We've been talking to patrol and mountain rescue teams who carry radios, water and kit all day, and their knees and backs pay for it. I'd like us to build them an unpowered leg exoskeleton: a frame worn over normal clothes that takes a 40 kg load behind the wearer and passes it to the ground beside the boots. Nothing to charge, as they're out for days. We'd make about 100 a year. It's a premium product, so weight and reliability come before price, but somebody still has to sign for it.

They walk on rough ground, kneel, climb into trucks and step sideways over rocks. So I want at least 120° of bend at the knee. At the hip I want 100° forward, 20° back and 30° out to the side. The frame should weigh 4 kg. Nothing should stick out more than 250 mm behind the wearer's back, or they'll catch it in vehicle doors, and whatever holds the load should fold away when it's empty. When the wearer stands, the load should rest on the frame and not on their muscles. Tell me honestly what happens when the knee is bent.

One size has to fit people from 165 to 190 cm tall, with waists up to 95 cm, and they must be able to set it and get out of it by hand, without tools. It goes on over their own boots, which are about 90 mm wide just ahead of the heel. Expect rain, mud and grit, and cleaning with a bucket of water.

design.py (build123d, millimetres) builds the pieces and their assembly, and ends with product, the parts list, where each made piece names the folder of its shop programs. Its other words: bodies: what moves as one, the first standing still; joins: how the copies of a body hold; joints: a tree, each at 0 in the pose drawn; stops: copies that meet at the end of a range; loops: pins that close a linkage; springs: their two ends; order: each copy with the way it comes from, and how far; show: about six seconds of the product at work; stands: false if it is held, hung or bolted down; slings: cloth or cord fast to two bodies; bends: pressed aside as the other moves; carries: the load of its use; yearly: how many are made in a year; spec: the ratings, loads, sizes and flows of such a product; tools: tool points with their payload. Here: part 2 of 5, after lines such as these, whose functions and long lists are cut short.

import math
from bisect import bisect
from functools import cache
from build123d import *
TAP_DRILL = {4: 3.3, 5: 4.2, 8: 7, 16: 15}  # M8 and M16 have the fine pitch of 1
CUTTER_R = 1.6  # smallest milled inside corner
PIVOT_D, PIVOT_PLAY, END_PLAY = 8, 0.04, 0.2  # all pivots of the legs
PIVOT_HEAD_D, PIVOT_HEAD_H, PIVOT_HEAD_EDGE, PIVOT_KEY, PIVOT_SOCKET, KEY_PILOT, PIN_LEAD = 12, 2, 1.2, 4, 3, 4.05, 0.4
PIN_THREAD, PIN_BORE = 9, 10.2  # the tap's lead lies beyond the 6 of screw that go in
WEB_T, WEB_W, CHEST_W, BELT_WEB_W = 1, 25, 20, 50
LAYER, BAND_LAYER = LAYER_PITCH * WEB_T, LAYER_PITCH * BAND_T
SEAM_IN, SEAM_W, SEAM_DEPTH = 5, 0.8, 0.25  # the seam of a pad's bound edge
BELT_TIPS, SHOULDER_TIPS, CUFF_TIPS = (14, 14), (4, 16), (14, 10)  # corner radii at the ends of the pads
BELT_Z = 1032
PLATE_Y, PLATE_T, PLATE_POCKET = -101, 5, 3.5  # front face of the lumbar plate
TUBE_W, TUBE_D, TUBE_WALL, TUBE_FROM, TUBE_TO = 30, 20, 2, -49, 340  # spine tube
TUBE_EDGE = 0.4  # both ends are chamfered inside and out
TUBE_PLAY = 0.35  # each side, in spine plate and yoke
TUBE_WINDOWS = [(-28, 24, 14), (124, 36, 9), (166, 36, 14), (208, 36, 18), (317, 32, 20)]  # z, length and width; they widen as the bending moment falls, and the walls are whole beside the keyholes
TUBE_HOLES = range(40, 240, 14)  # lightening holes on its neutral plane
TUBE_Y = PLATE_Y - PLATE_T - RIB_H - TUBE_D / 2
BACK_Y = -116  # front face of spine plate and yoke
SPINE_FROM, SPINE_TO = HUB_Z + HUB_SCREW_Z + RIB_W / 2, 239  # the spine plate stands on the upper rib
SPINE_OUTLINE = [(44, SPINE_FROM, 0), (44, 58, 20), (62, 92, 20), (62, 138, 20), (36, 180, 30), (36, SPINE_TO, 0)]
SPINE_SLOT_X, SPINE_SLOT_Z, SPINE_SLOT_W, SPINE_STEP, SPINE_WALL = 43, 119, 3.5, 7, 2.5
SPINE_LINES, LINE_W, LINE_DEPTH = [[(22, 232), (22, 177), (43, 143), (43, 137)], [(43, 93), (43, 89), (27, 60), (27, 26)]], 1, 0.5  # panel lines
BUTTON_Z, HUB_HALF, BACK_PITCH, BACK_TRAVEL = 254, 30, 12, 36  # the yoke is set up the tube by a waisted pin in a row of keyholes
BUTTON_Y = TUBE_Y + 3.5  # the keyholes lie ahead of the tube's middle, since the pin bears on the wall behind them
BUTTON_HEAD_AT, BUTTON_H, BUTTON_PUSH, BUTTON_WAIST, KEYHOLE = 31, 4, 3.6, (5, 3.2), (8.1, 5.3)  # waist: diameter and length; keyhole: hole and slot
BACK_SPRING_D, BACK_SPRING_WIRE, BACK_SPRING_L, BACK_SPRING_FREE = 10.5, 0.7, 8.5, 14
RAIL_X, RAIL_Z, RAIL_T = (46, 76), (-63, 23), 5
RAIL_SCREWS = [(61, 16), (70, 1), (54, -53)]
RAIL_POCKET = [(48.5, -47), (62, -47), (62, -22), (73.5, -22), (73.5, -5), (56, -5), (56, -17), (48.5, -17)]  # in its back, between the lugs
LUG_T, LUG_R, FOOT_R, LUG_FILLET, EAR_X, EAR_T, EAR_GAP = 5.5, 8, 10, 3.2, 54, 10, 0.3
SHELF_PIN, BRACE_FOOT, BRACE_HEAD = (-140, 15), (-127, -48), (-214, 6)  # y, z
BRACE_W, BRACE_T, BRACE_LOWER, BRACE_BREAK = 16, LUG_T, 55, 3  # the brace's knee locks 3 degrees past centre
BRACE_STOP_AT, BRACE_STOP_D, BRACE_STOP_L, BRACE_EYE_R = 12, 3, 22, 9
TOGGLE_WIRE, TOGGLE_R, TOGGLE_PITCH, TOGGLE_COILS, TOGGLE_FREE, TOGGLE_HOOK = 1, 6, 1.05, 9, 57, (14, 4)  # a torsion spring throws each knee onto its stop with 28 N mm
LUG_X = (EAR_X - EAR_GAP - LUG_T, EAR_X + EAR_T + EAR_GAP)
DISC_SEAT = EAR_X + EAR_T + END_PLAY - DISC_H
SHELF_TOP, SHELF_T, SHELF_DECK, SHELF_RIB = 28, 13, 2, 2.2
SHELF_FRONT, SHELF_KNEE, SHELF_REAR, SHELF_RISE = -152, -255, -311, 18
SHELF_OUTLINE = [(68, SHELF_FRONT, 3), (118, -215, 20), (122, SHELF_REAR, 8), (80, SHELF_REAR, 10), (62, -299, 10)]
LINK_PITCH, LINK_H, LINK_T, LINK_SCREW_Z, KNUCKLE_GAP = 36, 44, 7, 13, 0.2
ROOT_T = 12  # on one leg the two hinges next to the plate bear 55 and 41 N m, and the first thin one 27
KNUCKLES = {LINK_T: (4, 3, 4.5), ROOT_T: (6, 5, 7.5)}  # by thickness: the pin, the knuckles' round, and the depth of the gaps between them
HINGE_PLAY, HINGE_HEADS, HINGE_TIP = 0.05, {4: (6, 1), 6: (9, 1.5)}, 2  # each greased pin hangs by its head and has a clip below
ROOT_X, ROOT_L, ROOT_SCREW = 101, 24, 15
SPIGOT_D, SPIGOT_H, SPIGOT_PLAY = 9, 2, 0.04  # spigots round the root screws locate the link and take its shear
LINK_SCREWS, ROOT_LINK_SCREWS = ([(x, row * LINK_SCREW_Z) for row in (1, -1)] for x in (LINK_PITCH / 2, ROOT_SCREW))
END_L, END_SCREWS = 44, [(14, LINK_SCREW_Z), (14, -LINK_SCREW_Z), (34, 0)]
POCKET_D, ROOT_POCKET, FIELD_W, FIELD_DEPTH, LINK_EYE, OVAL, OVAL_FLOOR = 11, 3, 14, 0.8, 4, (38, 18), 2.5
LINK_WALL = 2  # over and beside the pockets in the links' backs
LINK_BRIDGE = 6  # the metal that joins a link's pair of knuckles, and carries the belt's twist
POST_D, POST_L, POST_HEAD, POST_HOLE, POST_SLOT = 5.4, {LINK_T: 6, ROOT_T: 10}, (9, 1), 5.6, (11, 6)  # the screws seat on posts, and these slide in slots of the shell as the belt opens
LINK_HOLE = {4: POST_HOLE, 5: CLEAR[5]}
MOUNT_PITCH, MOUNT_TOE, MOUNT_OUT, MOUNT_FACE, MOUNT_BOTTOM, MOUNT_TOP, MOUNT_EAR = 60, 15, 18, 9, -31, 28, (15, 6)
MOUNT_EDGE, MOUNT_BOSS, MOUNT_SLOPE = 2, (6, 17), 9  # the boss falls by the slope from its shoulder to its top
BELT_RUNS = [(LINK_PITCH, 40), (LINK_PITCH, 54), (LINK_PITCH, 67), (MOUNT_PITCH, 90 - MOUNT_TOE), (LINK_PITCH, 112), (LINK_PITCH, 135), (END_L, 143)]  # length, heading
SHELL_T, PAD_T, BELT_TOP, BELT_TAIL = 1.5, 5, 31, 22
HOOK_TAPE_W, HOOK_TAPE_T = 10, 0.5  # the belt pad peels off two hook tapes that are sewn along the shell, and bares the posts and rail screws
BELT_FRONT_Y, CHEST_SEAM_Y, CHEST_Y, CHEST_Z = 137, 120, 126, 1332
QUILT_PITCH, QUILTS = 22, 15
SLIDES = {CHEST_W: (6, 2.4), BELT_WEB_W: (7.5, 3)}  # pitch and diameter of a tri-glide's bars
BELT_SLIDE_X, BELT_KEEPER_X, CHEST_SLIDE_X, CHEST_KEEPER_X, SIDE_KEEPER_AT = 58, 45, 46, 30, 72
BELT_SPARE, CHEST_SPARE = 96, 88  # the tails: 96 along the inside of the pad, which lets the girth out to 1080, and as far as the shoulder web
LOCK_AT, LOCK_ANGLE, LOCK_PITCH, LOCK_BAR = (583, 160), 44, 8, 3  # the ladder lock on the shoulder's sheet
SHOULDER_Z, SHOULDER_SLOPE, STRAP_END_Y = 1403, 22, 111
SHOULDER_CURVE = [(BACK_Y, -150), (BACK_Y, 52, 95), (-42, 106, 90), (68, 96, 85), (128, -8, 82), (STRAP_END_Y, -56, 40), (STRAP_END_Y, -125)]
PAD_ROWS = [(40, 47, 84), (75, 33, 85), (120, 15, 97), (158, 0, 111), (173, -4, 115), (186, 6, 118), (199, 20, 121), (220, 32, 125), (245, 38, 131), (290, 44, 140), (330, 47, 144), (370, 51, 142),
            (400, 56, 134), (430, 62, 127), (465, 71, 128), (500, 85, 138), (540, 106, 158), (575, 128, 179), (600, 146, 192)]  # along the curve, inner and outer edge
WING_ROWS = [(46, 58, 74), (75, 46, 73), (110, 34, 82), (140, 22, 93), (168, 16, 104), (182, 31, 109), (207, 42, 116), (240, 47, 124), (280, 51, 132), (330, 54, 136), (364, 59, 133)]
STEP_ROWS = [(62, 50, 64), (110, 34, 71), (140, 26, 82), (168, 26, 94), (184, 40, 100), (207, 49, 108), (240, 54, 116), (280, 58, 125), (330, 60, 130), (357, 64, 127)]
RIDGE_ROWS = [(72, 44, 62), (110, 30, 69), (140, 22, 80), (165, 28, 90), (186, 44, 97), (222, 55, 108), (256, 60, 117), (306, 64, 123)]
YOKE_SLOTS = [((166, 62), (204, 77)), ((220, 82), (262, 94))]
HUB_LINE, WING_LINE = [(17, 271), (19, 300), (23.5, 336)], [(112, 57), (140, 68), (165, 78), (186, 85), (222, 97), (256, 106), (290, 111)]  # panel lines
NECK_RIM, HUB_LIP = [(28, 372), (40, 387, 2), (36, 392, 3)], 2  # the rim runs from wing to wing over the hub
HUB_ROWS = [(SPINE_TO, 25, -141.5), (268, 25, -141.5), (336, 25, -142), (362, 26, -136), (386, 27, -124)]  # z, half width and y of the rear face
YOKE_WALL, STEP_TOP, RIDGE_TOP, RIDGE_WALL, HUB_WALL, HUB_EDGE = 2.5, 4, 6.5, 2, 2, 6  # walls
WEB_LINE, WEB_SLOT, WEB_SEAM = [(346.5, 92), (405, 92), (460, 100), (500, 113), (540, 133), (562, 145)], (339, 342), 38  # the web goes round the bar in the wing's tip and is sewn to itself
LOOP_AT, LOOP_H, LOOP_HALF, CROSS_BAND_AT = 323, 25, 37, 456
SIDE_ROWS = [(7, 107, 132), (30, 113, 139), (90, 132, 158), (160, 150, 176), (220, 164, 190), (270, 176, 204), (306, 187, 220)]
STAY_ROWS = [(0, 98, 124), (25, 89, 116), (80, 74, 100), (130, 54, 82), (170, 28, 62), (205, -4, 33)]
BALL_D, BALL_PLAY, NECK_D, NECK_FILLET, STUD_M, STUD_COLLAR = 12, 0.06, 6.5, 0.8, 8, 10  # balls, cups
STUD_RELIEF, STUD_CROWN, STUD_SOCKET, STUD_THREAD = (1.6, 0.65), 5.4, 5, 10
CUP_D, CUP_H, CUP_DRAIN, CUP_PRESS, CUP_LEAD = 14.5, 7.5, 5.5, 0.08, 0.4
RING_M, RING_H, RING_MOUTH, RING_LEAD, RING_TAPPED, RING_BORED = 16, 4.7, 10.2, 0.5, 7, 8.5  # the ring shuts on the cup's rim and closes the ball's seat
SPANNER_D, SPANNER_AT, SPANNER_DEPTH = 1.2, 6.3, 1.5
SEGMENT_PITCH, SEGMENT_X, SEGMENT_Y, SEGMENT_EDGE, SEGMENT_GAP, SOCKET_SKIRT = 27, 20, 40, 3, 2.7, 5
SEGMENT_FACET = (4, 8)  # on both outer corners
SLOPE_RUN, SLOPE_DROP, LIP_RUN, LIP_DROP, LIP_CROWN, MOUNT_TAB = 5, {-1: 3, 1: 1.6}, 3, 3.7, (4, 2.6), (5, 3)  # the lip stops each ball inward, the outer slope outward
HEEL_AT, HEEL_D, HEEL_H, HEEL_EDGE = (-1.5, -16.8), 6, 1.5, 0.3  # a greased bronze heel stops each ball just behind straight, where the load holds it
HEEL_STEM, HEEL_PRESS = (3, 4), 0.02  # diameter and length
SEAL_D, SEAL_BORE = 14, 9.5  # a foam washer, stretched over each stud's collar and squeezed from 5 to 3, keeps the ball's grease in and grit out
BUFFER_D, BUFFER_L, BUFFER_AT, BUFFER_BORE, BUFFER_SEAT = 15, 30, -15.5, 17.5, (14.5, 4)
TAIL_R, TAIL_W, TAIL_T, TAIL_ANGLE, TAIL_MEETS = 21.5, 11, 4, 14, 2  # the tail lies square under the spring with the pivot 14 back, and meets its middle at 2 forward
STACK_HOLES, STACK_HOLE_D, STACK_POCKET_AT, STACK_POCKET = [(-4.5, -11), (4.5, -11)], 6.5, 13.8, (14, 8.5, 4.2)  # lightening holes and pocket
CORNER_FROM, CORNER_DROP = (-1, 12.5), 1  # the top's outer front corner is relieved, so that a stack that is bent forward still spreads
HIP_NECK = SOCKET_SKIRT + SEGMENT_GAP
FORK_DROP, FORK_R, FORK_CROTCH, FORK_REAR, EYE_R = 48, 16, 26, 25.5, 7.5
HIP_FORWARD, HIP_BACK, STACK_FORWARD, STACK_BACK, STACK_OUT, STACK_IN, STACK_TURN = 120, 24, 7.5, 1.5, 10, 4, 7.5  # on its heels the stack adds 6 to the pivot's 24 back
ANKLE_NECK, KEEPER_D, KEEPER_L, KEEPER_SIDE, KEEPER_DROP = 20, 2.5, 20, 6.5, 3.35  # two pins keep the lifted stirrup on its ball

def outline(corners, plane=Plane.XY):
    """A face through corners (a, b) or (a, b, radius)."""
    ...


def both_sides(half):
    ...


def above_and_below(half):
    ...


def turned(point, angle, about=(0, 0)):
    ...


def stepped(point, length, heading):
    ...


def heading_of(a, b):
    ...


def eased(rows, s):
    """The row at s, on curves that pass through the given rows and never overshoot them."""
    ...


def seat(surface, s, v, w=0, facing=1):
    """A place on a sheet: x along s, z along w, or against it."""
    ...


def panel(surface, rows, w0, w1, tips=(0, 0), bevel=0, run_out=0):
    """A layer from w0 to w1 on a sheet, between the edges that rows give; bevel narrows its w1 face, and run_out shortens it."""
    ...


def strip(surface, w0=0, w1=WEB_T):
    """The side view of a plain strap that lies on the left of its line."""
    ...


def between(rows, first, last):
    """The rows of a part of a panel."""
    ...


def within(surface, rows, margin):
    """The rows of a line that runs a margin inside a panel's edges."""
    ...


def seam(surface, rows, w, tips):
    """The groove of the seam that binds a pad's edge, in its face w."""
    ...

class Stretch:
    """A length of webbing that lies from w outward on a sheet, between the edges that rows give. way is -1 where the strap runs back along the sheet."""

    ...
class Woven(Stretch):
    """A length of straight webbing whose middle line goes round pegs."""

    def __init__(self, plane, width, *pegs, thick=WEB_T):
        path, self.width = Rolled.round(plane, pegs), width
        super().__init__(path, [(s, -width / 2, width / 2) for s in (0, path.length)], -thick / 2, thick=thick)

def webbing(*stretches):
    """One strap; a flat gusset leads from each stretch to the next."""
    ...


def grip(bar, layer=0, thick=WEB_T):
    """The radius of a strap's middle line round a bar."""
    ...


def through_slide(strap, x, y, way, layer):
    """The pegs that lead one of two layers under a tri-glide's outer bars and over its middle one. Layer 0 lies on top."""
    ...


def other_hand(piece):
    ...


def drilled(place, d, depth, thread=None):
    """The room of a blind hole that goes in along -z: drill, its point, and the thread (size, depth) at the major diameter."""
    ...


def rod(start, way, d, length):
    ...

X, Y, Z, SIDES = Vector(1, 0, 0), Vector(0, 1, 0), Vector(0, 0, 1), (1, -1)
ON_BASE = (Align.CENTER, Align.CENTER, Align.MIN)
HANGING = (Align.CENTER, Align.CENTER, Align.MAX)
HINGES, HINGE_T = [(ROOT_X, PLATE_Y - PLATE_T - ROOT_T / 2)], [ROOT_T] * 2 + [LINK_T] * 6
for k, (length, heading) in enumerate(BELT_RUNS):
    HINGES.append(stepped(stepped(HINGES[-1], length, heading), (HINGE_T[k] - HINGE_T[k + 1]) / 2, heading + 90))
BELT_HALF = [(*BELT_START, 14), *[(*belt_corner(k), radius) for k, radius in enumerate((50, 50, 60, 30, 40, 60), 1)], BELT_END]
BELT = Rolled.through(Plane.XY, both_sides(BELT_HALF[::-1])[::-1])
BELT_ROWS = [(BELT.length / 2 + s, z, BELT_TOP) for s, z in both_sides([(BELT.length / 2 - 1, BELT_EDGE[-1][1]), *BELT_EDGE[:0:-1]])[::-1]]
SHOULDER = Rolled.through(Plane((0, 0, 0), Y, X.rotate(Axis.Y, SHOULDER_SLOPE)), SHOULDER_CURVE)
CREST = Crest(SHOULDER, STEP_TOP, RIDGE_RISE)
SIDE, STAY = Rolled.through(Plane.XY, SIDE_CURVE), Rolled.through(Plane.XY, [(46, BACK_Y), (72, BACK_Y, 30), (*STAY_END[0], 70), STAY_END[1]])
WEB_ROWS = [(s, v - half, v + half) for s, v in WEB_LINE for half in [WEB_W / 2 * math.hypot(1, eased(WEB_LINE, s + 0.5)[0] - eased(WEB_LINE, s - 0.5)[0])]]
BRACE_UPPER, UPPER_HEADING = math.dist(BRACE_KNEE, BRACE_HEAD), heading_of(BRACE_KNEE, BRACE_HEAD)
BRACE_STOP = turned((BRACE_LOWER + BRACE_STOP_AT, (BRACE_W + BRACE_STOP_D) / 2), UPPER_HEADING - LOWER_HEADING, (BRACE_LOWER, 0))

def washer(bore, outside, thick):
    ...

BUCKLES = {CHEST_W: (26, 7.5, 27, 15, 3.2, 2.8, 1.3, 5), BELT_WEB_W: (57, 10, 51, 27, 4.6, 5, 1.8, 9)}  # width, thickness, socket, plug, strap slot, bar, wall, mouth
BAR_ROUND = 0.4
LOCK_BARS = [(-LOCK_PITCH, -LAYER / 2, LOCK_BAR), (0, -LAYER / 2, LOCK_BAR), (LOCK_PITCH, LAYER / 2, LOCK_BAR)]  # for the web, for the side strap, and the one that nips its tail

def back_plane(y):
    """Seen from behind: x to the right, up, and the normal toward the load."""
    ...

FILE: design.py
def make_spine_tube():
    with BuildPart() as tube:
        with BuildSketch(Plane((0, TUBE_Y, TUBE_FROM))):
            Rectangle(TUBE_W, TUBE_D)
            Rectangle(TUBE_W - 2 * TUBE_WALL, TUBE_D - 2 * TUBE_WALL, mode=Mode.SUBTRACT)
        extrude(amount=TUBE_TO - TUBE_FROM)
        chamfer(tube.edges().filter_by(Plane.XY), TUBE_EDGE)
        with BuildSketch(Plane.YZ.shift_origin((0, BUTTON_Y, BUTTON_Z + BACK_TRAVEL / 2))):
            Rectangle(KEYHOLE[1], BACK_TRAVEL)
            with GridLocations(1, BACK_PITCH, 1, BACK_TRAVEL // BACK_PITCH + 1):
                Circle(KEYHOLE[0] / 2)
        extrude(amount=TUBE_W, both=True, mode=Mode.SUBTRACT)
        add([rod((-TUBE_W, TUBE_Y, z), X, KEYHOLE[0], 2 * TUBE_W) for z in TUBE_HOLES], mode=Mode.SUBTRACT)
        with BuildSketch(back_plane(TUBE_Y)):
            for z, long, wide in TUBE_WINDOWS:
                with Locations((0, z)):
                    SlotOverall(long, wide, rotation=90)
        extrude(amount=TUBE_D, both=True, mode=Mode.SUBTRACT)
    return tube.part


def tube_room(top):
    return Solid.make_box(TUBE_W + 2 * TUBE_PLAY, TUBE_D + 2 * TUBE_PLAY, top, Plane((-TUBE_W / 2 - TUBE_PLAY, TUBE_Y - TUBE_D / 2 - TUBE_PLAY, 0)))


def panel_lines(line, y):
    """A narrow face along a rising line (x, z), on each side of the back."""
    corners = [*[(x - LINE_W / 2, z) for x, z in line], *[(x + LINE_W / 2, z) for x, z in line[::-1]]]
    return [outline([(side * x, z) for x, z in corners], back_plane(y)) for side in SIDES]


def make_spine_plate():
    rear = TUBE_Y - TUBE_D / 2 - SPINE_WALL
    with BuildPart() as spine:
        extrude(outline(both_sides(SPINE_OUTLINE), back_plane(BACK_Y)), 3)
        loft([outline(both_sides([(x - inset, z, r) for x, z, r in SPINE_OUTLINE]), back_plane(BACK_Y - w)) for inset, w in ((6, 3), (10, SPINE_STEP))], ruled=True)
        extrude(outline(both_sides([(19, BACK_Y - 1), (17.2, rear + 2), (15, rear)]), Plane.XY.offset(SPINE_FROM)), SPINE_TO - SPINE_FROM)
        add(tube_room(SPINE_TO), mode=Mode.SUBTRACT)
        extrude([face for line in SPINE_LINES for face in panel_lines(line, BACK_Y - SPINE_STEP)], -LINE_DEPTH, mode=Mode.SUBTRACT)
        with BuildSketch(back_plane(rear)):  # windows on the tube
            with Locations((0, 176), (0, 72)):
                RectangleRounded(13, 88, 4)
        extrude(amount=-4, mode=Mode.SUBTRACT)
        with BuildSketch(back_plane(BACK_Y)):  # slots for the side straps
            with Locations((SPINE_SLOT_X, SPINE_SLOT_Z - 4), (-SPINE_SLOT_X, SPINE_SLOT_Z - 4)):
                SlotOverall(40, SPINE_SLOT_W, rotation=90)
        extrude(amount=SPINE_STEP, mode=Mode.SUBTRACT)
        with BuildSketch(back_plane(BACK_Y)):  # seats for the straps' ends
            with Locations((SPINE_SLOT_X + 12, SPINE_SLOT_Z), (-SPINE_SLOT_X - 12, SPINE_SLOT_Z)):
                Rectangle(24, WEB_W + 2)
        extrude(amount=WEB_T, mode=Mode.SUBTRACT)
        with BuildSketch(back_plane(BACK_Y)):  # pockets under the pad
            add([outline([(side * x, z, 1.5) for x, z in ((20, 28), (31, 28), (31, 59), (39, 75), (39, 153), (24, 178), (24, 234), (20, 234))]) for side in SIDES])
            with Locations((0, 176), (0, 72)):
                RectangleRounded(24, 88, 4)
        extrude(amount=SPINE_STEP - 2, mode=Mode.SUBTRACT)
    return spine.part


def yoke_hub(wall=0, back=0):
    """The hub's outside, or what lies wall inside it; back moves its rear face forward."""
    half = HUB_HALF - wall
    sections = [outline(both_sides([(half, BACK_Y - wall), (half, min(rear + HUB_EDGE, BACK_Y - 3) + back), (behind - wall / 2, rear + back)]), Plane.XY.offset(z)) for z, behind, rear in HUB_ROWS]
    return Solid.make_loft([section.outer_wire() for section in sections], True)


def yoke_wing():
    """The right wing, on the shoulder's origin."""
    web = WEB_LINE[0][1]
    with BuildPart() as wing:
        add(panel(SHOULDER, WING_ROWS, 0, YOKE_WALL, (0, 18), 0.6, 0.6))
        add(panel(SHOULDER, STEP_ROWS, YOKE_WALL - 0.5, STEP_TOP, (0, 14), 1.5, 1.5))
        add(panel(CREST, RIDGE_ROWS, STEP_TOP - 0.5, RIDGE_TOP, (0, 12), 3.5, 3))
        add(panel(CREST, within(CREST, RIDGE_ROWS, RIDGE_WALL), RIDGE_WALL, RIDGE_TOP - RIDGE_WALL, (0, 10), 3.5, 3), mode=Mode.SUBTRACT)
        add(panel(CREST, [(s, v - LINE_W / 2, v + LINE_W / 2) for s, v in WING_LINE], RIDGE_TOP - LINE_DEPTH, RIDGE_TOP + 1), mode=Mode.SUBTRACT)
        for ends in YOKE_SLOTS:  # the powder leaves by these
            add(panel(CREST, [(s, v - 3.5, v + 3.5) for s, v in ends], STEP_TOP - 1, RIDGE_TOP + 1, (2.4, 2.4)), mode=Mode.SUBTRACT)
        for reach, top in ((WEB_SLOT, STEP_TOP + 1), ((WEB_SLOT[1] - 1, WING_ROWS[-1][0] + 2), WEB_T)):  # the web's slot, and its channel under the bar
            add(panel(SHOULDER, [(s, web - WEB_W / 2 - 1, web + WEB_W / 2 + 1) for s in reach], -1, top), mode=Mode.SUBTRACT)
        with Locations(LOOP_SEAT), Locations((LOOP_HALF + 5, 0), (-LOOP_HALF - 5, 0)):  # notches for the gear loop
            Box(10, CHEST_W + 1, 20, mode=Mode.SUBTRACT)
    return wing.part


def make_yoke():
    wing, (seam_z, _, rear), top, pin = Pos(0, 0, SHOULDER_Z - BELT_Z) * yoke_wing(), HUB_ROWS[1], HUB_ROWS[-1][0], Pos(0, BUTTON_Y, BUTTON_Z)
    with BuildPart() as hollow:  # open below, for the powder
        add(yoke_hub(HUB_WALL, HUB_WALL + 0.8))
        split(bisect_by=Plane.XY.offset(top - 2 * HUB_WALL), keep=Keep.BOTTOM)
        with Locations((0, TUBE_Y, 0)):  # the tube's socket, and the button's bosses
            Box(TUBE_W + 2 * (TUBE_PLAY + HUB_WALL), 2 * TUBE_D, 2 * top, mode=Mode.SUBTRACT)
        add(pin * rod(-HUB_HALF * X, X, 17, 2 * HUB_HALF), mode=Mode.SUBTRACT)
        add(tube_room(top) & yoke_hub(HUB_WALL - 0.5, HUB_WALL + 0.8) & Solid.make_box(100, 200, top - 2 * HUB_WALL, Plane((-50, -200, 0))))
        add(tube_room(TUBE_TO + 1))
    with BuildPart() as yoke:
        add(yoke_hub())
        add(Solid.extrude(outline(both_sides([(24, top + 4), (23, 355), (13, 353), (8, 306)]), back_plane(BACK_Y - 3)), -30 * Y) - yoke_hub(back=1), mode=Mode.SUBTRACT)  # badge field
        extrude(outline([(rear - 1, seam_z - 0.8), (rear + 0.8, seam_z - 0.7), (rear - 1, seam_z + 2)], Plane.YZ), 2 * HUB_HALF, both=True, mode=Mode.SUBTRACT)  # seam over the socket
        add([Solid.extrude(face, -30 * Y) - yoke_hub(back=LINE_DEPTH) for face in panel_lines(HUB_LINE, BACK_Y - 3)], mode=Mode.SUBTRACT)
        extrude(outline([(rear, SPINE_TO), (rear + HUB_LIP, SPINE_TO), (rear, SPINE_TO + 2 * HUB_LIP)], Plane.YZ), 2 * HUB_HALF, both=True, mode=Mode.SUBTRACT)
        extrude(outline(both_sides(NECK_RIM), back_plane(BACK_Y - 0.3)), STEP_TOP + 0.5)
        add([wing, wing.mirror(Plane.YZ)])
        add(hollow.part, mode=Mode.SUBTRACT)
        add([pin * rod((x, 0, 0), X, d, 3 * HUB_HALF) for x, d in ((-HUB_HALF - 1, KEYHOLE[0]), (BUTTON_HEAD_AT - BACK_SPRING_L, BACK_SPRING_D + 0.7), (BUTTON_HEAD_AT - BUTTON_PUSH, PIVOT_HEAD_D + 1))], mode=Mode.SUBTRACT)
    return yoke.part


BUTTON_L = BUTTON_HEAD_AT + HUB_HALF
BUTTON_WAISTS = [side * (TUBE_W - TUBE_WALL) / 2 + BUTTON_PUSH - BUTTON_HEAD_AT for side in SIDES]  # pressed, they lie in the tube's walls


def make_back_button():
    with BuildPart() as button:
        Cylinder((PIVOT_D - PIVOT_PLAY) / 2, BUTTON_L, align=HANGING)
        Cylinder(PIVOT_HEAD_D / 2, BUTTON_H, align=ON_BASE)
        chamfer(button.edges().group_by(Axis.Z)[-1], PIVOT_HEAD_EDGE)
        chamfer(button.edges().group_by(Axis.Z)[0], PIN_LEAD)
        add([Pos(0, 0, z - BUTTON_WAIST[1] / 2) * washer(BUTTON_WAIST[0], PIVOT_HEAD_D, BUTTON_WAIST[1]) for z in BUTTON_WAISTS], mode=Mode.SUBTRACT)
        add(drilled(Pos(0, 0, -BUTTON_L) * Rot(180, 0, 0), TAP_DRILL[5], PIN_BORE, (5, PIN_THREAD)), mode=Mode.SUBTRACT)
    return button.part


def make_back_spring():
    return washer(BACK_SPRING_D - 2 * BACK_SPRING_WIRE, BACK_SPRING_D, BACK_SPRING_L)


def lug(x, pin, radius, root):
    """A rail's lug from x outward, round its pin (y, z). root: its two heights on the rail, and the angles at which its flanks meet the eye."""
    y = PLATE_Y - PLATE_T - RAIL_T
    top = [(y + 1, RAIL_Z[1])] if root[1] == RAIL_Z[1] else [(y + 1, root[1] + 8), (y, root[1] + 8), (y, root[1], LUG_FILLET)]
    with BuildSketch(Plane.YZ.offset(x)) as side:
        with Locations(pin):
            Circle(radius)
        add(outline([(y, root[0], LUG_FILLET), (y, root[0] - 4), (y + 1, root[0] - 4), *top, stepped(pin, radius, root[2]), stepped(pin, radius, root[3])]))
        with Locations(pin):
            Circle(PIVOT_D / 2, mode=Mode.SUBTRACT)
    return side.sketch


def make_right_rail():
    with BuildPart() as rail:
        with BuildSketch(back_plane(PLATE_Y - PLATE_T)), Locations((RAIL_X[0], RAIL_Z[0])):
            Rectangle(RAIL_X[1] - RAIL_X[0], RAIL_Z[1] - RAIL_Z[0], align=Align.MIN)
        extrude(amount=RAIL_T)
        extrude(lug(LUG_X[0], SHELF_PIN, LUG_R, (-12, RAIL_Z[1], 90, 236)), LUG_T, dir=X)
        extrude(lug(LUG_X[1], BRACE_FOOT, FOOT_R, (-58.5, -31, 112, 268)), LUG_T, dir=X)
        for x, z in RAIL_SCREWS:
            add(rod((x, PLATE_Y - PLATE_T, z), -Y, 4, RAIL_T), mode=Mode.SUBTRACT)
        extrude(outline([(*corner, 3.2) for corner in RAIL_POCKET], back_plane(PLATE_Y - PLATE_T)), PLATE_POCKET, mode=Mode.SUBTRACT)
    return rail.part


def make_left_rail():
    return other_hand(make_right_rail())


def shelf_side(drop=0):
    low = SHELF_TOP - SHELF_T - 3 * drop
    return outline([(SHELF_FRONT, SHELF_TOP - drop), (SHELF_KNEE, SHELF_TOP - drop, 30), (SHELF_REAR, SHELF_TOP + SHELF_RISE - drop), (SHELF_REAR, low + SHELF_T + SHELF_RISE - 5), (SHELF_KNEE, low, 10), (SHELF_FRONT, low)], Plane.YZ)


def shelf_cells():
    """Triangles between the shelf's ribs."""
    columns, rows = (0, EAR_X + 1.5, EAR_X + EAR_T - 1.5, 116), (SHELF_FRONT - 2, -186, -220, SHELF_KNEE, -294)
    cells = []
    for k, (y0, y1) in enumerate(zip(rows, rows[1:])):
        for x0, x1 in (columns[:2], columns[2:]):
            if x0 and k < 2:
                continue
            a, b = (y0, y1) if (k + bool(x0)) % 2 else (y1, y0)
            cells += [[(x0, a), (x1, a), (x1, b)], [(x0, a), (x1, b), (x0, b)]]
    cells.append([(columns[2], -158), (110, rows[2]), (columns[2], rows[2])])
    return [outline([(side * x, y) for x, y in cell]) for cell in cells for side in SIDES]


def make_shelf():
    cells = [[Face(cell.outer_wire().offset_2d(-inset - 1.5).offset_2d(1.5)) for cell in shelf_cells()] for inset in (SHELF_RIB / 2, SHELF_RIB + 2)]
    under_deck = Solid.extrude(Pos(-130, 0, 0) * shelf_side(SHELF_DECK), 260 * X)
    with BuildPart() as shelf:
        extrude(outline(both_sides(SHELF_OUTLINE)), 60)
        extrude(shelf_side(), 130, both=True, mode=Mode.INTERSECT)
        add([Solid.extrude(cell, 60 * Z) & under_deck for cell in cells[0]], mode=Mode.SUBTRACT)
        extrude(cells[1], 60, dir=Z, mode=Mode.SUBTRACT)
        for x in (EAR_X, -EAR_X - EAR_T):
            with BuildSketch(Plane.YZ.offset(x)):  # an ear for the rail and a lug for the brace, on one keel
                with Locations(SHELF_PIN, BRACE_HEAD):
                    Circle(LUG_R + 1)
                Polygon((SHELF_PIN[0], SHELF_PIN[1] + LUG_R + 1), (SHELF_FRONT, SHELF_TOP), (SHELF_KNEE + 10, SHELF_TOP - SHELF_T + 1), stepped(BRACE_HEAD, LUG_R + 1, 250), stepped(BRACE_HEAD, LUG_R + 1, 290),
                        (-185, 6), (SHELF_PIN[0], SHELF_PIN[1] - LUG_R - 1), align=None)
                with Locations(SHELF_PIN, BRACE_HEAD):
                    Circle(PIVOT_D / 2, mode=Mode.SUBTRACT)
            extrude(amount=EAR_T, dir=X)
        add([rod((side * DISC_SEAT, *SHELF_PIN), side * X, 2 * LUG_R + 3, 2) for side in SIDES], mode=Mode.SUBTRACT)  # seats for the disc springs
    return shelf.part


def make_lower_brace():
    half, ear = BRACE_W / 2, BRACE_STOP_D / 2 + 2.5
    with BuildPart() as link:
        with BuildSketch():
            SlotCenterPoint((BRACE_LOWER / 2, 0), (0, 0), BRACE_W)
            add(outline([(BRACE_LOWER - 20, 0), stepped((BRACE_LOWER, 0), half, -55), stepped(BRACE_STOP, ear, -40), stepped(BRACE_STOP, ear, 105), (BRACE_LOWER - 14, half, 20), (BRACE_LOWER - 20, half)]))
            with Locations(BRACE_STOP):  # an ear for the pin that bears on the upper link's edge
                Circle(ear)
                Circle(BRACE_STOP_D / 2, mode=Mode.SUBTRACT)
            with Locations((0, 0), (BRACE_LOWER, 0)):
                Circle(BRACE_EYE_R)
                Circle(PIVOT_D / 2, mode=Mode.SUBTRACT)
            with Locations((BRACE_LOWER / 2, 0)), GridLocations(19, 1, 2, 1):
                SlotOverall(16, 6, mode=Mode.SUBTRACT)
        extrude(amount=BRACE_T)
    return link.part


def make_upper_brace():
    with BuildPart() as link:
        with BuildSketch():
            SlotCenterPoint((BRACE_UPPER / 2, 0), (0, 0), BRACE_W)
            with Locations((0, 0), (BRACE_UPPER, 0)):
                Circle(PIVOT_D / 2, mode=Mode.SUBTRACT)
            with Locations((BRACE_UPPER - 19, 0)):
                SlotOverall(20, 6, mode=Mode.SUBTRACT)
        extrude(amount=BRACE_T)
    return link.part


def toggle_wire():
    """The right toggle spring, seen from outside with x along the upper link: the directions in which the hook's leg and the pin's leg leave the coil, and their lengths."""
    hook, pin = (TOGGLE_HOOK[0], -(BRACE_W + TOGGLE_WIRE) / 2), (BRACE_STOP_AT, (BRACE_W + BRACE_STOP_D) / 2)
    hook_leg, pin_leg = math.sqrt(math.hypot(*hook) ** 2 - TOGGLE_R ** 2), math.sqrt(math.hypot(*pin) ** 2 - (TOGGLE_R + (BRACE_STOP_D + TOGGLE_WIRE) / 2) ** 2)
    return (heading_of((0, 0), hook) - math.degrees(math.asin(TOGGLE_R / math.hypot(*hook))), hook_leg), (heading_of((0, 0), pin) + 90 - math.degrees(math.asin(pin_leg / math.hypot(*pin))), pin_leg + 3)


(HOOK_WAY, HOOK_LEG), (PIN_WAY, PIN_LEG) = toggle_wire()
TOGGLE_TURN, TOGGLE_BEND = 360 * (TOGGLE_COILS - 1) + (PIN_WAY - HOOK_WAY - 180) % 360, 1.5
TOGGLE_LEVELS = (-TOGGLE_WIRE, -TOGGLE_WIRE - TOGGLE_PITCH * TOGGLE_TURN / 360)
TOGGLE_TIPS = [(*turned((HOOK_LEG, TOGGLE_R), HOOK_WAY), TOGGLE_HOOK[1]), (*turned((PIN_LEG, -TOGGLE_R), PIN_WAY), TOGGLE_LEVELS[1])]


@cache
def make_right_toggle_spring():
    """The coil lies under z = 0, the upper link's inner face. One leg hooks over that link's edge, the other bears on the stop pin."""
    near, far = TOGGLE_LEVELS
    with BuildPart() as spring:
        with Locations((0, 0, far - TOGGLE_WIRE / 2)):
            add(washer(2 * TOGGLE_R - TOGGLE_WIRE - 0.1, 2 * TOGGLE_R + TOGGLE_WIRE + 0.1, near - far + TOGGLE_WIRE + 0.1))
        with BuildLine() as leg:
            FilletPolyline((*turned((0, TOGGLE_R), HOOK_WAY), near), (*TOGGLE_TIPS[0][:2], near), TOGGLE_TIPS[0], radius=TOGGLE_BEND)
        with BuildSketch(Plane(TOGGLE_TIPS[0])):
            Circle(TOGGLE_WIRE / 2)
        sweep(path=leg.wire())
        add(rod((*turned((0, -TOGGLE_R), PIN_WAY), far + 0.05), (*turned((1, 0), PIN_WAY), 0), TOGGLE_WIRE, PIN_LEG))
    return spring.part


def make_left_toggle_spring():
    with BuildPart() as left:
        add(make_right_toggle_spring().mirror(Plane.XY))
    return left.part


# ---- Belt links: x along the belt, z outward, a hinge on the origin
def knuckle_cuts(x, way, count, depth):
    """What is cut from a link's end at x, which points toward way, to leave two or three knuckles."""
    band = LINK_H / 5
    with BuildSketch() as cuts:
        for k in ((-1, 1) if count == 3 else (-2, 0, 2)):
            spare = 20 * (abs(k) == 2)
            with Locations((x + way * (10 - depth), k * band + math.copysign(spare / 2, k))):
                RectangleRounded(20, band + KNUCKLE_GAP + spare, CUTTER_R)
    return cuts.sketch


def link_hinges(length, thick=(LINK_T, LINK_T)):
    """Each end's hinge: x, z, the way that its knuckles point, and their thickness. The link's inner face is flat."""
    return [(0, 0, -1, thick[0]), (length, (thick[1] - thick[0]) / 2, 1, thick[1])]


WEDGE = (KNUCKLES[LINK_T][2], LINK_PITCH - KNUCKLES[ROOT_T][2])  # the oval link thickens between these

def belt_link(length, ends, screws=(), size=4, shape=None, thick=(LINK_T, LINK_T)):
    """ends: knuckles at the origin and at the far end; thick: the thickness of each."""
    (near, far), inner = thick, -thick[0] / 2
    near_round, far_round, wedge = KNUCKLES[near][1], KNUCKLES[far][1] * bool(ends[1]), [(x, inner + t) for x, t in zip(WEDGE, thick) if far > near]
    with BuildPart() as link:
        with BuildSketch(Plane.XZ):
            add(outline([*[(-near / 2, z, near_round) for z in (inner, -inner)], *wedge, *[(length + far / 2, z, far_round) for z in (inner + far, inner)]]))
        extrude(amount=LINK_H / 2, both=True)
        if shape:
            extrude(outline(above_and_below([(-far, LINK_H / 2), *shape])), far, both=True, mode=Mode.INTERSECT)
        for (x, z, way, t), count in zip(link_hinges(length, thick), ends):
            if count:
                pin, _, depth = KNUCKLES[t]
                extrude(knuckle_cuts(x, way, count, depth), far, both=True, mode=Mode.SUBTRACT)
                add(rod((x, -LINK_H, z), Y, pin + HINGE_PLAY, 2 * LINK_H), mode=Mode.SUBTRACT)
        if screws:
            with Locations(*[(x, y, near / 2) for x, y in screws]):
                CounterBoreHole(LINK_HOLE[size] / 2, POCKET_D / 2, near + SHELL_T - POST_L[near] if size == 4 else ROOT_POCKET)
    return link.part


def link_pocket(near, far):
    """The lightening pocket in the back of a link whose ends are near and far thick. It lies behind the middle knuckle"""
    first, last = KNUCKLES[near][2] + LINK_WALL, LINK_PITCH - KNUCKLES[far][2] - LINK_BRIDGE
    with BuildSketch(Plane(((first + last) / 2, 0, -near / 2))) as pocket:
        RectangleRounded(last - first, 2 * LINK_SCREW_Z - POCKET_D - LINK_WALL, 3.5)
    return pocket.sketch


def screwed_link(thick):
    """A link with two screws in a field, and a hollow back."""
    with BuildPart() as link:
        add(belt_link(LINK_PITCH, (3, 2), LINK_SCREWS, thick=(thick, thick)))
        with BuildSketch(Plane((LINK_PITCH / 2, 0, thick / 2))):
            SlotCenterToCenter(2 * LINK_SCREW_Z, FIELD_W, rotation=90)
        extrude(amount=-FIELD_DEPTH, mode=Mode.SUBTRACT)
        extrude(link_pocket(thick, thick), thick - LINK_WALL, mode=Mode.SUBTRACT)
    return link.part


def make_heavy_link():
    return screwed_link(ROOT_T)


def make_belt_link():
    with BuildPart() as link:
        add(screwed_link(LINK_T))
        with Locations((LINK_PITCH / 2, 0, LINK_T / 2)):
            Hole(LINK_EYE / 2)
    return link.part


def make_oval_link():
    middle = sum(WEDGE) / 2
    with BuildPart() as link:
        add(belt_link(LINK_PITCH, (3, 2), thick=(LINK_T, ROOT_T)))
        with BuildSketch(Plane((middle, 0, OVAL_FLOOR))):
            SlotOverall(*OVAL, rotation=90)
        extrude(amount=ROOT_T, mode=Mode.SUBTRACT)
        extrude(link_pocket(LINK_T, ROOT_T), LINK_T / 2 + OVAL_FLOOR - LINK_WALL, mode=Mode.SUBTRACT)
    return link.part


def make_root_link():
    with BuildPart() as link:
        add(belt_link(ROOT_L, (3, 0), ROOT_LINK_SCREWS, 5, [(ROOT_L, LINK_H / 2, 3)], (ROOT_T, ROOT_T)))
        add([rod((x, y, -ROOT_T / 2), Z, SPIGOT_D, SPIGOT_H + 0.2) for x, y in ROOT_LINK_SCREWS], mode=Mode.SUBTRACT)
    return link.part


def make_end_link():
    with BuildPart() as link:
        add(belt_link(END_L, (3, 0), END_SCREWS, 4, [(20, LINK_H / 2, 12), (END_L, 5, 5)]))
        with BuildSketch(Plane.XY.offset(LINK_T / 2)):  # the field round the screws
            add(outline(END_SCREWS))
            offset(amount=FIELD_W / 2 - 1)
        extrude(amount=-FIELD_DEPTH, mode=Mode.SUBTRACT)
        extrude(outline(above_and_below([(6.5, 8.5, 3.2), (24, 8.5, 3.2), (28.5, 4, 3.2)]), Plane.XY.offset(-LINK_T / 2)), 4.5, mode=Mode.SUBTRACT)  # lightening pocket
    return link.part


def socket_room(place):
    """The cup's seat round a ball on place's origin, and the thread for its ring below."""
    mouth = -SOCKET_SKIRT
    return [place * rod((0, 0, top), -Z, d, top - mouth + LIP_DROP + 1) for d, top in ((CUP_D, CUP_H), (TAP_DRILL[RING_M], mouth + RING_BORED), (RING_M, mouth + RING_TAPPED))]


MOUNT_BALL, MOUNT_HALF = Plane((0, MOUNT_BOTTOM + SOCKET_SKIRT, MOUNT_OUT), Z, Y).location, MOUNT_PITCH / 2 - KNUCKLES[LINK_T][2] - LINK_WALL


def make_hip_mount():
    half, out, (tab_half, tab_high), floor = MOUNT_HALF, MOUNT_OUT + SEGMENT_X / 2, MOUNT_EAR, MOUNT_BOTTOM + SOCKET_SKIRT + CUP_H + 3
    shoulder, crown = MOUNT_BOSS
    with BuildPart() as mount:
        extrude(outline(both_sides([(MOUNT_TAB[0], MOUNT_BOTTOM - MOUNT_TAB[1], 1), (MOUNT_TAB[0], MOUNT_BOTTOM, CUTTER_R), (half, MOUNT_BOTTOM, 3.2), (half, MOUNT_TOP, 4), (tab_half, MOUNT_TOP, CUTTER_R), (tab_half, MOUNT_TOP + tab_high, 2)]), Plane.XY.offset(-LINK_T / 2)), MOUNT_FACE + LINK_T / 2)
        extrude([outline([(side * (half - MOUNT_EDGE), MOUNT_FACE), (side * half, MOUNT_FACE), (side * half, MOUNT_FACE - MOUNT_EDGE)], Plane.XZ) for side in SIDES], LINK_H, both=True, mode=Mode.SUBTRACT)
        add(Pos(-MOUNT_PITCH / 2, 0) * belt_link(MOUNT_PITCH, (2, 2)))
        with BuildPart(mode=Mode.PRIVATE) as boss:
            extrude(outline(both_sides([(SEGMENT_Y / 2, MOUNT_BOTTOM), (SEGMENT_Y / 2, shoulder, 8), (9, crown, 8)])), out)
            chamfer(boss.edges().group_by(Axis.Z)[-1], SEGMENT_EDGE)
            extrude(outline([(shoulder, out), (crown, out), (crown, out - MOUNT_SLOPE)], Plane.YZ), SEGMENT_Y, both=True, mode=Mode.SUBTRACT)
        add(boss.part)
        with BuildSketch(Plane.XY.offset(-LINK_T / 2)):  # slot in the ear
            with Locations((0, MOUNT_TOP + tab_high / 2 - 1)):
                SlotOverall(2 * tab_half - 6, 3.4)
        extrude(amount=MOUNT_FACE + LINK_T / 2, mode=Mode.SUBTRACT)
        with BuildSketch(Plane.XY.offset(-LINK_T / 2)):  # hollow behind the belt
            with Locations((0, (MOUNT_TOP + MOUNT_BOTTOM) / 2)):
                RectangleRounded(2 * half - 6, MOUNT_TOP - MOUNT_BOTTOM - 5, 4.5)
        extrude(amount=MOUNT_FACE + LINK_T / 2 - LINK_WALL, mode=Mode.SUBTRACT)
        for reach, depth in (([(SEGMENT_Y / 2 - 2.5, shoulder - 1, 5.5), (8, crown - 2.5, 5.5)], out - MOUNT_SLOPE - 0.5), ([(SEGMENT_Y / 2 - 2.5, shoulder, 4.5)], out - LINK_WALL - 0.5)):
            extrude(outline(both_sides([(SEGMENT_Y / 2 - 2.5, floor, 4.5), *reach])), depth, mode=Mode.SUBTRACT)
        with BuildSketch():  # pockets beside the socket
            with Locations((0, (MOUNT_BOTTOM + floor) / 2 + 0.5)), GridLocations(27.5, 1, 2, 1):
                RectangleRounded(8.5, 11, 4.2)
        extrude(amount=out - 3, mode=Mode.SUBTRACT)
        add(socket_room(MOUNT_BALL), mode=Mode.SUBTRACT)
    return mount.part


def link_place(side, k, reverse=False):
    """Run k of the belt on one side, from its rear hinge, or from its front one."""
    heading = BELT_RUNS[k][1]
    x, y = HINGES[k + reverse]
    along, out = turned((-1 if reverse else 1, 0), heading), turned((0, -1), heading)
    return Plane((side * x, y, BELT_Z), (side * along[0], along[1], 0), (side * out[0], out[1], 0)).location


HEAVY_LINKS, PLAIN_LINKS = ([link_place(side, k, k < 3) for side in SIDES for k in runs] for runs in ([0], [2, 4, 5]))
END_LINKS = [link_place(side, 6) for side in SIDES]
BELT_SCREWS = [(link * Pos(x, y, -thick / 2), thick)  # on the links' inner faces
               for links, screws, thick in ((PLAIN_LINKS, LINK_SCREWS, LINK_T), (END_LINKS, END_SCREWS, LINK_T), (HEAVY_LINKS, LINK_SCREWS, ROOT_T)) for link in links for x, y in screws]
SHELL_SLOTS = [Pos(0, 0, -BELT_Z) * screw for screw, _ in BELT_SCREWS]
SHELL_WINDOW = both_sides([(91, 20, 6), (91, -46, 6), (72, -63, 6)])  # behind the lumbar plate
SHELL_SEAM = within(BELT, BELT_ROWS, SEAM_IN)
LOWER_TAPE, UPPER_TAPE = ([(row[0], row[edge] - HOOK_TAPE_W / 2, row[edge] + HOOK_TAPE_W / 2) for row in between(SHELL_SEAM, BELT_TIPS[0], BELT.length - BELT_TIPS[1])] for edge in (1, 2))


# ---- Belt and harness
def padded(surface, rows, tips):
    with BuildPart() as pad:
        add(panel(surface, rows, -PAD_T, 0, tips))
        add(seam(surface, rows, 0, tips), mode=Mode.SUBTRACT)
    return pad.part


def belt_layer(w0, w1, rows=BELT_ROWS, tips=BELT_TIPS):
    with BuildPart() as layer:
        extrude(strip(BELT, w0, w1), 100, both=True)
        add(panel(BELT, rows, w0 - 2, w1 + 2, tips), mode=Mode.INTERSECT)
    return layer.part


def make_belt_shell():
    with BuildPart() as shell:
        add(belt_layer(0, SHELL_T))
        with BuildSketch(*[Plane(place) for place in SHELL_SLOTS]):
            SlotOverall(*POST_SLOT)
        extrude(amount=SHELL_T + 2, both=True, mode=Mode.SUBTRACT)
        extrude(outline(SHELL_WINDOW, back_plane(PLATE_Y)), SHELL_T + 1, both=True, mode=Mode.SUBTRACT)
        extrude(Pos(0, 0, BELT_TOP - SEAM_IN) * strip(BELT, -1, SEAM_DEPTH), SEAM_W / 2, both=True, mode=Mode.SUBTRACT)  # the seams of its bound edges
        add(panel(BELT, [(s, low - SEAM_W / 2, low + SEAM_W / 2) for s, low, _ in SHELL_SEAM], -1, SEAM_DEPTH), mode=Mode.SUBTRACT)
    return shell.part


def make_upper_hook_tape():
    return belt_layer(SHELL_T, SHELL_T + HOOK_TAPE_T, UPPER_TAPE, (0, 0))


def make_lower_hook_tape():
    return belt_layer(SHELL_T, SHELL_T + HOOK_TAPE_T, LOWER_TAPE, (0, 0))


QUILTING = [(s, eased(BELT_ROWS, s)[0] + 2 * SEAM_IN, BELT_TOP - 2 * SEAM_IN) for s in (BELT.length / 2 + QUILT_PITCH * (k - (QUILTS - 1) / 2) for k in range(QUILTS))]


def make_belt_pad():
    inside = SHELL_T + PAD_T
    with BuildPart() as pad:
        add(belt_layer(SHELL_T, inside))
        for s, low, high in QUILTING:
            with Locations(seat(BELT, s, (low + high) / 2, inside - SEAM_DEPTH)):
                Box(SEAM_W, high - low, 1, align=ON_BASE, mode=Mode.SUBTRACT)
    return pad.part


def buckle_bar(strap):
    """The place of a closed buckle's outer bars, and their diameter."""
    socket, plug, _, bar = BUCKLES[strap][2:6]
    return (socket + plug - bar) / 2, bar - BAR_ROUND


BELT_SLIDE_Y, CHEST_SLIDE_Y = (y + grip(SLIDES[strap][1]) + LAYER / 2 for strap, y in ((BELT_WEB_W, BELT_FRONT_Y), (CHEST_W, CHEST_Y)))


def belt_strap():
    """From the shell through the tri-glide and round the buckle's bar, back through the tri-glide, and along the inside of the pad."""
    (x, bar), end, inside = buckle_bar(BELT_WEB_W), BELT.length, SHELL_T + PAD_T + WEB_T / 2
    slide, radius = BELT_SLIDE_Y, BELT_HALF[-2][2]
    return Woven(Plane.XY, BELT_WEB_W, BELT.point(end - BELT_TAIL + 2, -WEB_T / 2), (*BELT.point(end + 11, 6 - WEB_T / 2), 6), *through_slide(BELT_WEB_W, BELT_SLIDE_X, slide, -1, 0), (x, BELT_FRONT_Y, grip(bar)),
                 *through_slide(BELT_WEB_W, BELT_SLIDE_X, slide, 1, 1), (BELT_SLIDE_X + 9.5, BELT_FRONT_Y - 3.8, -3), (*BELT.point(end - 2, inside - 3), 3),
                 (*BELT.point(end - END_L - BELT_TAIL, radius), inside - radius), BELT.point(end - BELT_SPARE, inside))


def chest_strap():
    """From the shoulder web through the tri-glide and round the buckle's bar, and back on top of itself."""
    (x, bar), slide = buckle_bar(CHEST_W), CHEST_SLIDE_Y
    low, high = (77, CHEST_SEAM_Y + 10), (58, CHEST_Y - LAYER / 2 - 10)
    return Woven(Plane.XY, CHEST_W, (CHEST_SPARE + 22, CHEST_SEAM_Y), (*low, -10), (*high, 10), *through_slide(CHEST_W, CHEST_SLIDE_X, slide, -1, 1), (x, CHEST_Y, -grip(bar)),
                 *through_slide(CHEST_W, CHEST_SLIDE_X, slide, 1, 0), (*high, -10 - LAYER), (*low, 10 - LAYER), (CHEST_SPARE, CHEST_SEAM_Y + LAYER))


def gear_loop():
    """A ring round the wing, in its two notches, and closed by its tri-glide; it is tacked to the pad."""
    outer, inner = (LOOP_H - grip(SLIDES[CHEST_W][1], layer) for layer in (0, 1))
    return Woven(Plane.XZ, CHEST_W, (16, inner), *through_slide(CHEST_W, 0, LOOP_H, -1, 1), (-17, inner - 15, 15), *[(side * (LOOP_HALF - 1), 1.3, 1.8) for side in (-1, 1)], (19, outer - 15, 15),
                 *through_slide(CHEST_W, 0, LOOP_H, -1, 0), (-16, outer))


LOOP_SEAT = seat(SHOULDER, LOOP_AT, sum(eased(WING_ROWS, LOOP_AT)) / 2) * Rot(0, 0, -90)
LOCK_SEAT = seat(SHOULDER, *LOCK_AT, WEB_T + (LOCK_BAR + LAYER) / 2) * Rot(0, 0, -LOCK_ANGLE)
LOCK_LEVEL = -(LOCK_BAR + LAYER + WEB_T) / 2
CROSS_BAND_ROWS = [(s, eased(PAD_ROWS, s)[0] + 2, eased(PAD_ROWS, s)[1] - 2) for s in (CROSS_BAND_AT - 10, CROSS_BAND_AT + 10)]


def side_view(place):
    """The xz plane of a place, in which a strap's way round its bars is drawn."""
    return Plane(place * Plane.XZ.location)


def shoulder_web():
    """Sewn to itself round the bar in the wing's tip, down the pad, and sewn to itself round the ladder lock's top bar."""
    on, tip, radius, (x, z, bar), last = SHOULDER.point, WING_ROWS[-1][0], SHOULDER_CURVE[3][2], LOCK_BARS[0], WEB_ROWS[-1][0]
    upper, middle = LAYER + WEB_T / 2, (WEB_T + STEP_TOP) / 2
    wrap = middle - WEB_T / 2
    anchor = Woven(SHOULDER.plane.offset(WEB_LINE[0][1]), WEB_W, on(tip + WEB_SEAM + 4, upper + 0.05), (*on(tip + 10, -radius), radius + upper), (*on(tip - 8, middle + 0.3), wrap), (*on(WEB_SLOT[1] + 1, middle), wrap),
                   on(WEB_ROWS[0][0] - 1.5, WEB_T / 2))
    eye = Woven(side_view(LOCK_SEAT), WEB_W, (x - 6, LOCK_LEVEL), (x, z, grip(bar)), (x - 5.5, LOCK_LEVEL + LAYER + 2, -2), (x - 7, LOCK_LEVEL + LAYER))
    return anchor, Stretch(SHOULDER, WEB_ROWS), eye, Stretch(SHOULDER, between(WEB_ROWS, last - WEB_SEAM + 8, last), LAYER, -1)


def side_strap():
    """From its seam with the stay through the spine plate's slot, round the ladder lock's middle bar, and back through its keeper."""
    edge, front, rear, (x, z, bar), (nip_x, nip_z, _) = SPINE_SLOT_X + SPINE_SLOT_W / 2 + 0.8, BACK_Y - WEB_T / 2, BACK_Y - SPINE_STEP - WEB_T / 2, *LOCK_BARS[1:]
    hook = Woven(Plane.XY.offset(SPINE_SLOT_Z), WEB_W, (edge + 16, front), (edge, front - 1.8, 1.8), (edge, rear + 1.8, 1.8), (edge + 2, rear))
    turn = Woven(side_view(Pos(0, 0, SHOULDER_Z - BELT_Z) * LOCK_SEAT), WEB_W, (nip_x + 4, LOCK_LEVEL), (x, z, -grip(bar)), (nip_x, nip_z, grip(bar)), (nip_x + 4, LOCK_LEVEL + LAYER))
    return hook, Stretch(SIDE, SIDE_ROWS, -WEB_T), turn, Stretch(SIDE, between(SIDE_ROWS, SIDE_KEEPER_AT - 14, SIDE_ROWS[-1][0]), -WEB_T - LAYER, -1)


def make_belt_strap():
    return webbing(belt_strap())


def make_chest_strap():
    return webbing(chest_strap())


def make_gear_loop():
    return webbing(gear_loop())


SPINE_PAD = outline(both_sides([(x + 6, min(max(z, BELT_TOP + 1), SPINE_TO - 14), r or 8) for x, z, r in SPINE_OUTLINE]))


def make_spine_pad():
    with BuildPart() as pad:
        extrude(back_plane(BACK_Y) * SPINE_PAD, -PAD_T)
        with BuildSketch(back_plane(BACK_Y + PAD_T)):  # the seam of the bound edge
            for side, mode in zip(SIDES, (Mode.ADD, Mode.SUBTRACT)):
                add(Face(SPINE_PAD.outer_wire().offset_2d(side * SEAM_W / 2 - SEAM_IN)), mode=mode)
        extrude(amount=SEAM_DEPTH, mode=Mode.SUBTRACT)
    return pad.part


@cache
def make_right_shoulder_pad():
    return padded(SHOULDER, PAD_ROWS, SHOULDER_TIPS)


def make_left_shoulder_pad():
    return other_hand(make_right_shoulder_pad())


@cache
def make_right_shoulder_web():
    return webbing(*shoulder_web())


def make_left_shoulder_web():
    return other_hand(make_right_shoulder_web())


def make_right_cross_band():
    return webbing(Stretch(SHOULDER, CROSS_BAND_ROWS, WEB_T))


def make_left_cross_band():
    return other_hand(make_right_cross_band())


@cache
def make_right_side_strap():
    return webbing(*side_strap())


def make_left_side_strap():
    return other_hand(make_right_side_strap())


def make_right_stay_strap():
    return webbing(Stretch(STAY, STAY_ROWS))


def make_left_stay_strap():
    return other_hand(make_right_stay_strap())


# ---- Hip stack: x outward, y forward, the piece's own ball on the origin
def ball_stud(neck, cone, key_at):
    """cone: the depths at which the neck starts to swell and reaches its collar; key_at: the end that has the hexagon socket."""
    ball, shank, (wide, deep), end = BALL_D / 2, STUD_M / 2, STUD_RELIEF, -neck - STUD_THREAD
    with BuildPart() as stud:
        with BuildSketch(Plane.XZ):
            Circle(ball)
            add(outline([(0, 0), (NECK_D / 2, 0), (NECK_D / 2, -cone[0]), (STUD_COLLAR / 2, -cone[1]), (STUD_COLLAR / 2, -neck), (shank - deep, -neck), (shank - deep, -neck - wide), (shank, -neck - wide),
                         (shank, end + deep), (shank - deep, end), (0, end)]))
            split(bisect_by=Plane.YZ)
            fillet([vertices().sort_by_distance((NECK_D / 2, -depth, 0))[0] for depth in (0.85 * ball, cone[0])], NECK_FILLET)
        revolve(axis=Axis.Z)
        split(bisect_by=Plane.XY.offset(STUD_CROWN), keep=Keep.BOTTOM)
        mouth = Plane.XY.offset(STUD_CROWN) if key_at == "crown" else Plane((0, 0, end), X, -Z)
        add(drilled(mouth.location, KEY_PILOT, STUD_SOCKET + 1), mode=Mode.SUBTRACT)
        with BuildSketch(mouth):
            RegularPolygon(PIVOT_KEY / 2, 6, major_radius=False)
        extrude(amount=-STUD_SOCKET, mode=Mode.SUBTRACT)
    return stud.part


HIP_STUD, ANKLE_STUD = (HIP_NECK, (6.1, 6.8), "tail"), (ANKLE_NECK, (11, 18), "crown")  # the hip stud is screwed in from below, through the empty socket


def make_hip_stud():
    return ball_stud(*HIP_STUD)


def make_ankle_stud():
    return ball_stud(*ANKLE_STUD)


def make_ball_cup():
    with BuildPart() as cup:
        Cylinder((CUP_D + CUP_PRESS) / 2, CUP_H, align=ON_BASE)
        chamfer(cup.edges().group_by(Axis.Z)[-1], CUP_LEAD)
        Sphere((BALL_D + BALL_PLAY) / 2, mode=Mode.SUBTRACT)
        Cylinder(CUP_DRAIN / 2, CUP_H, align=ON_BASE, mode=Mode.SUBTRACT)
    return cup.part


def make_ball_ring():
    with BuildPart() as ring:
        Cylinder(RING_M / 2, RING_H, align=HANGING)
        chamfer(ring.edges().group_by(Axis.Z)[-1], RING_LEAD)
        Sphere((BALL_D + BALL_PLAY) / 2, mode=Mode.SUBTRACT)
        Cylinder(RING_MOUTH / 2, RING_H, align=HANGING, mode=Mode.SUBTRACT)
        add([drilled(Pos(side * SPANNER_AT, 0, -RING_H) * Rot(180, 0, 0), SPANNER_D, SPANNER_DEPTH) for side in SIDES], mode=Mode.SUBTRACT)  # for a pin spanner
    return ring.part


def stack_section(top, bottom):
    """A segment's eight-sided section between two heights."""
    x, y = SEGMENT_X / 2, SEGMENT_Y / 2
    return Solid.extrude(outline(above_and_below([(x, y - SEGMENT_FACET[1]), (x - SEGMENT_FACET[0], y), (SEGMENT_EDGE - x, y), (-x, y - SEGMENT_EDGE)]), Plane.XY.offset(top)), (bottom - top) * Z)


HEEL_SEAT = Rot(STACK_BACK, 0, 0) * Pos(*HEEL_AT, -SOCKET_SKIRT - HEEL_H)  # the heel lies flat under the piece above when the ball is at its rear stop
BUFFER_TOP = BUFFER_L - FORK_DROP + BUFFER_AT * math.tan(math.radians(TAIL_ANGLE + TAIL_MEETS))


def make_hip_heel():
    with BuildPart() as heel:
        Cylinder(HEEL_D / 2, HEEL_H, align=ON_BASE)
        Cylinder((HEEL_STEM[0] + HEEL_PRESS) / 2, HEEL_STEM[1], align=HANGING)
        chamfer(heel.edges().group_by(Axis.Z)[0] + heel.edges().group_by(Axis.Z)[-1], HEEL_EDGE)
    return heel.part


def make_hip_seal():
    return washer(SEAL_BORE, SEAL_D, HIP_NECK - RING_H)


def heel_boss():
    return HEEL_SEAT * rod((0, 0, 0), -Z, HEEL_D, HEEL_H)


def stack_top_room(thread, holes, pocket):
    """What segments and forks lose at the top: both slopes, the corner, the stud's thread, the heel's hole, and the lightening holes and pocket."""
    x, top = SEGMENT_X / 2, -HIP_NECK
    slopes = [Solid.extrude(outline([(side * (x - SLOPE_RUN), top), (side * x, top), (side * x, top - SLOPE_DROP[side])], Plane.XZ.offset(SEGMENT_Y)), 2 * SEGMENT_Y * Y) for side in SIDES]
    corner = Solid.make_box(SEGMENT_X, SEGMENT_X, CORNER_DROP, Plane((*CORNER_FROM, top - CORNER_DROP)))
    mouth = outline(above_and_below(both_sides([(STACK_POCKET[0] / 2, STACK_POCKET[1] / 2, STACK_POCKET[2])])), Plane((0, STACK_POCKET_AT, top)))
    return [*slopes, corner, rod((0, 0, top), -Z, STUD_M, thread), HEEL_SEAT * rod((0, 0, 0), -Z, HEEL_STEM[0], HEEL_STEM[1] + 1), Solid.extrude(mouth, -pocket * Z),
            *[drilled(Pos(*at, top), STACK_HOLE_D, holes) for at in STACK_HOLES]]


SEGMENT_THREAD, FORK_THREAD, SEGMENT_HOLES, FORK_HOLES = SEGMENT_PITCH - CUP_H - HIP_NECK, FORK_DROP - FORK_CROTCH - HIP_NECK, 20, 8
FORK_POCKET, FORK_SHOULDER = FORK_THREAD + 4, (-FORK_REAR, FORK_CROTCH - FORK_DROP - 2)
FORK_BACK = [stepped(FORK_SHOULDER, 24, heading_of(FORK_SHOULDER, (-SEGMENT_Y / 2, -HIP_NECK))), FORK_SHOULDER, (-FORK_REAR, -2 * FORK_DROP)]  # it swells round the spring


@cache
def make_right_hip_segment():
    x, y, top, bottom = SEGMENT_X / 2, SEGMENT_Y / 2, -HIP_NECK, -SEGMENT_PITCH - SOCKET_SKIRT
    lip = bottom - LIP_DROP
    with BuildPart() as segment:
        add(stack_section(top, lip))
        extrude(outline([(x, top), (-x, top), (-x, lip), (LIP_RUN - x, bottom, 3.2), (x, bottom)], Plane.XZ), SEGMENT_Y, both=True, mode=Mode.INTERSECT)
        extrude(outline([(LIP_CROWN[0], lip), (y, lip), (y, lip + LIP_CROWN[1])], Plane.YZ), SEGMENT_X, both=True, mode=Mode.SUBTRACT)
        add(heel_boss())
        add([*socket_room(Pos(0, 0, -SEGMENT_PITCH)), *stack_top_room(SEGMENT_THREAD + 1, SEGMENT_HOLES, top - lip)], mode=Mode.SUBTRACT)
    return segment.part


def make_left_hip_segment():
    return other_hand(make_right_hip_segment())
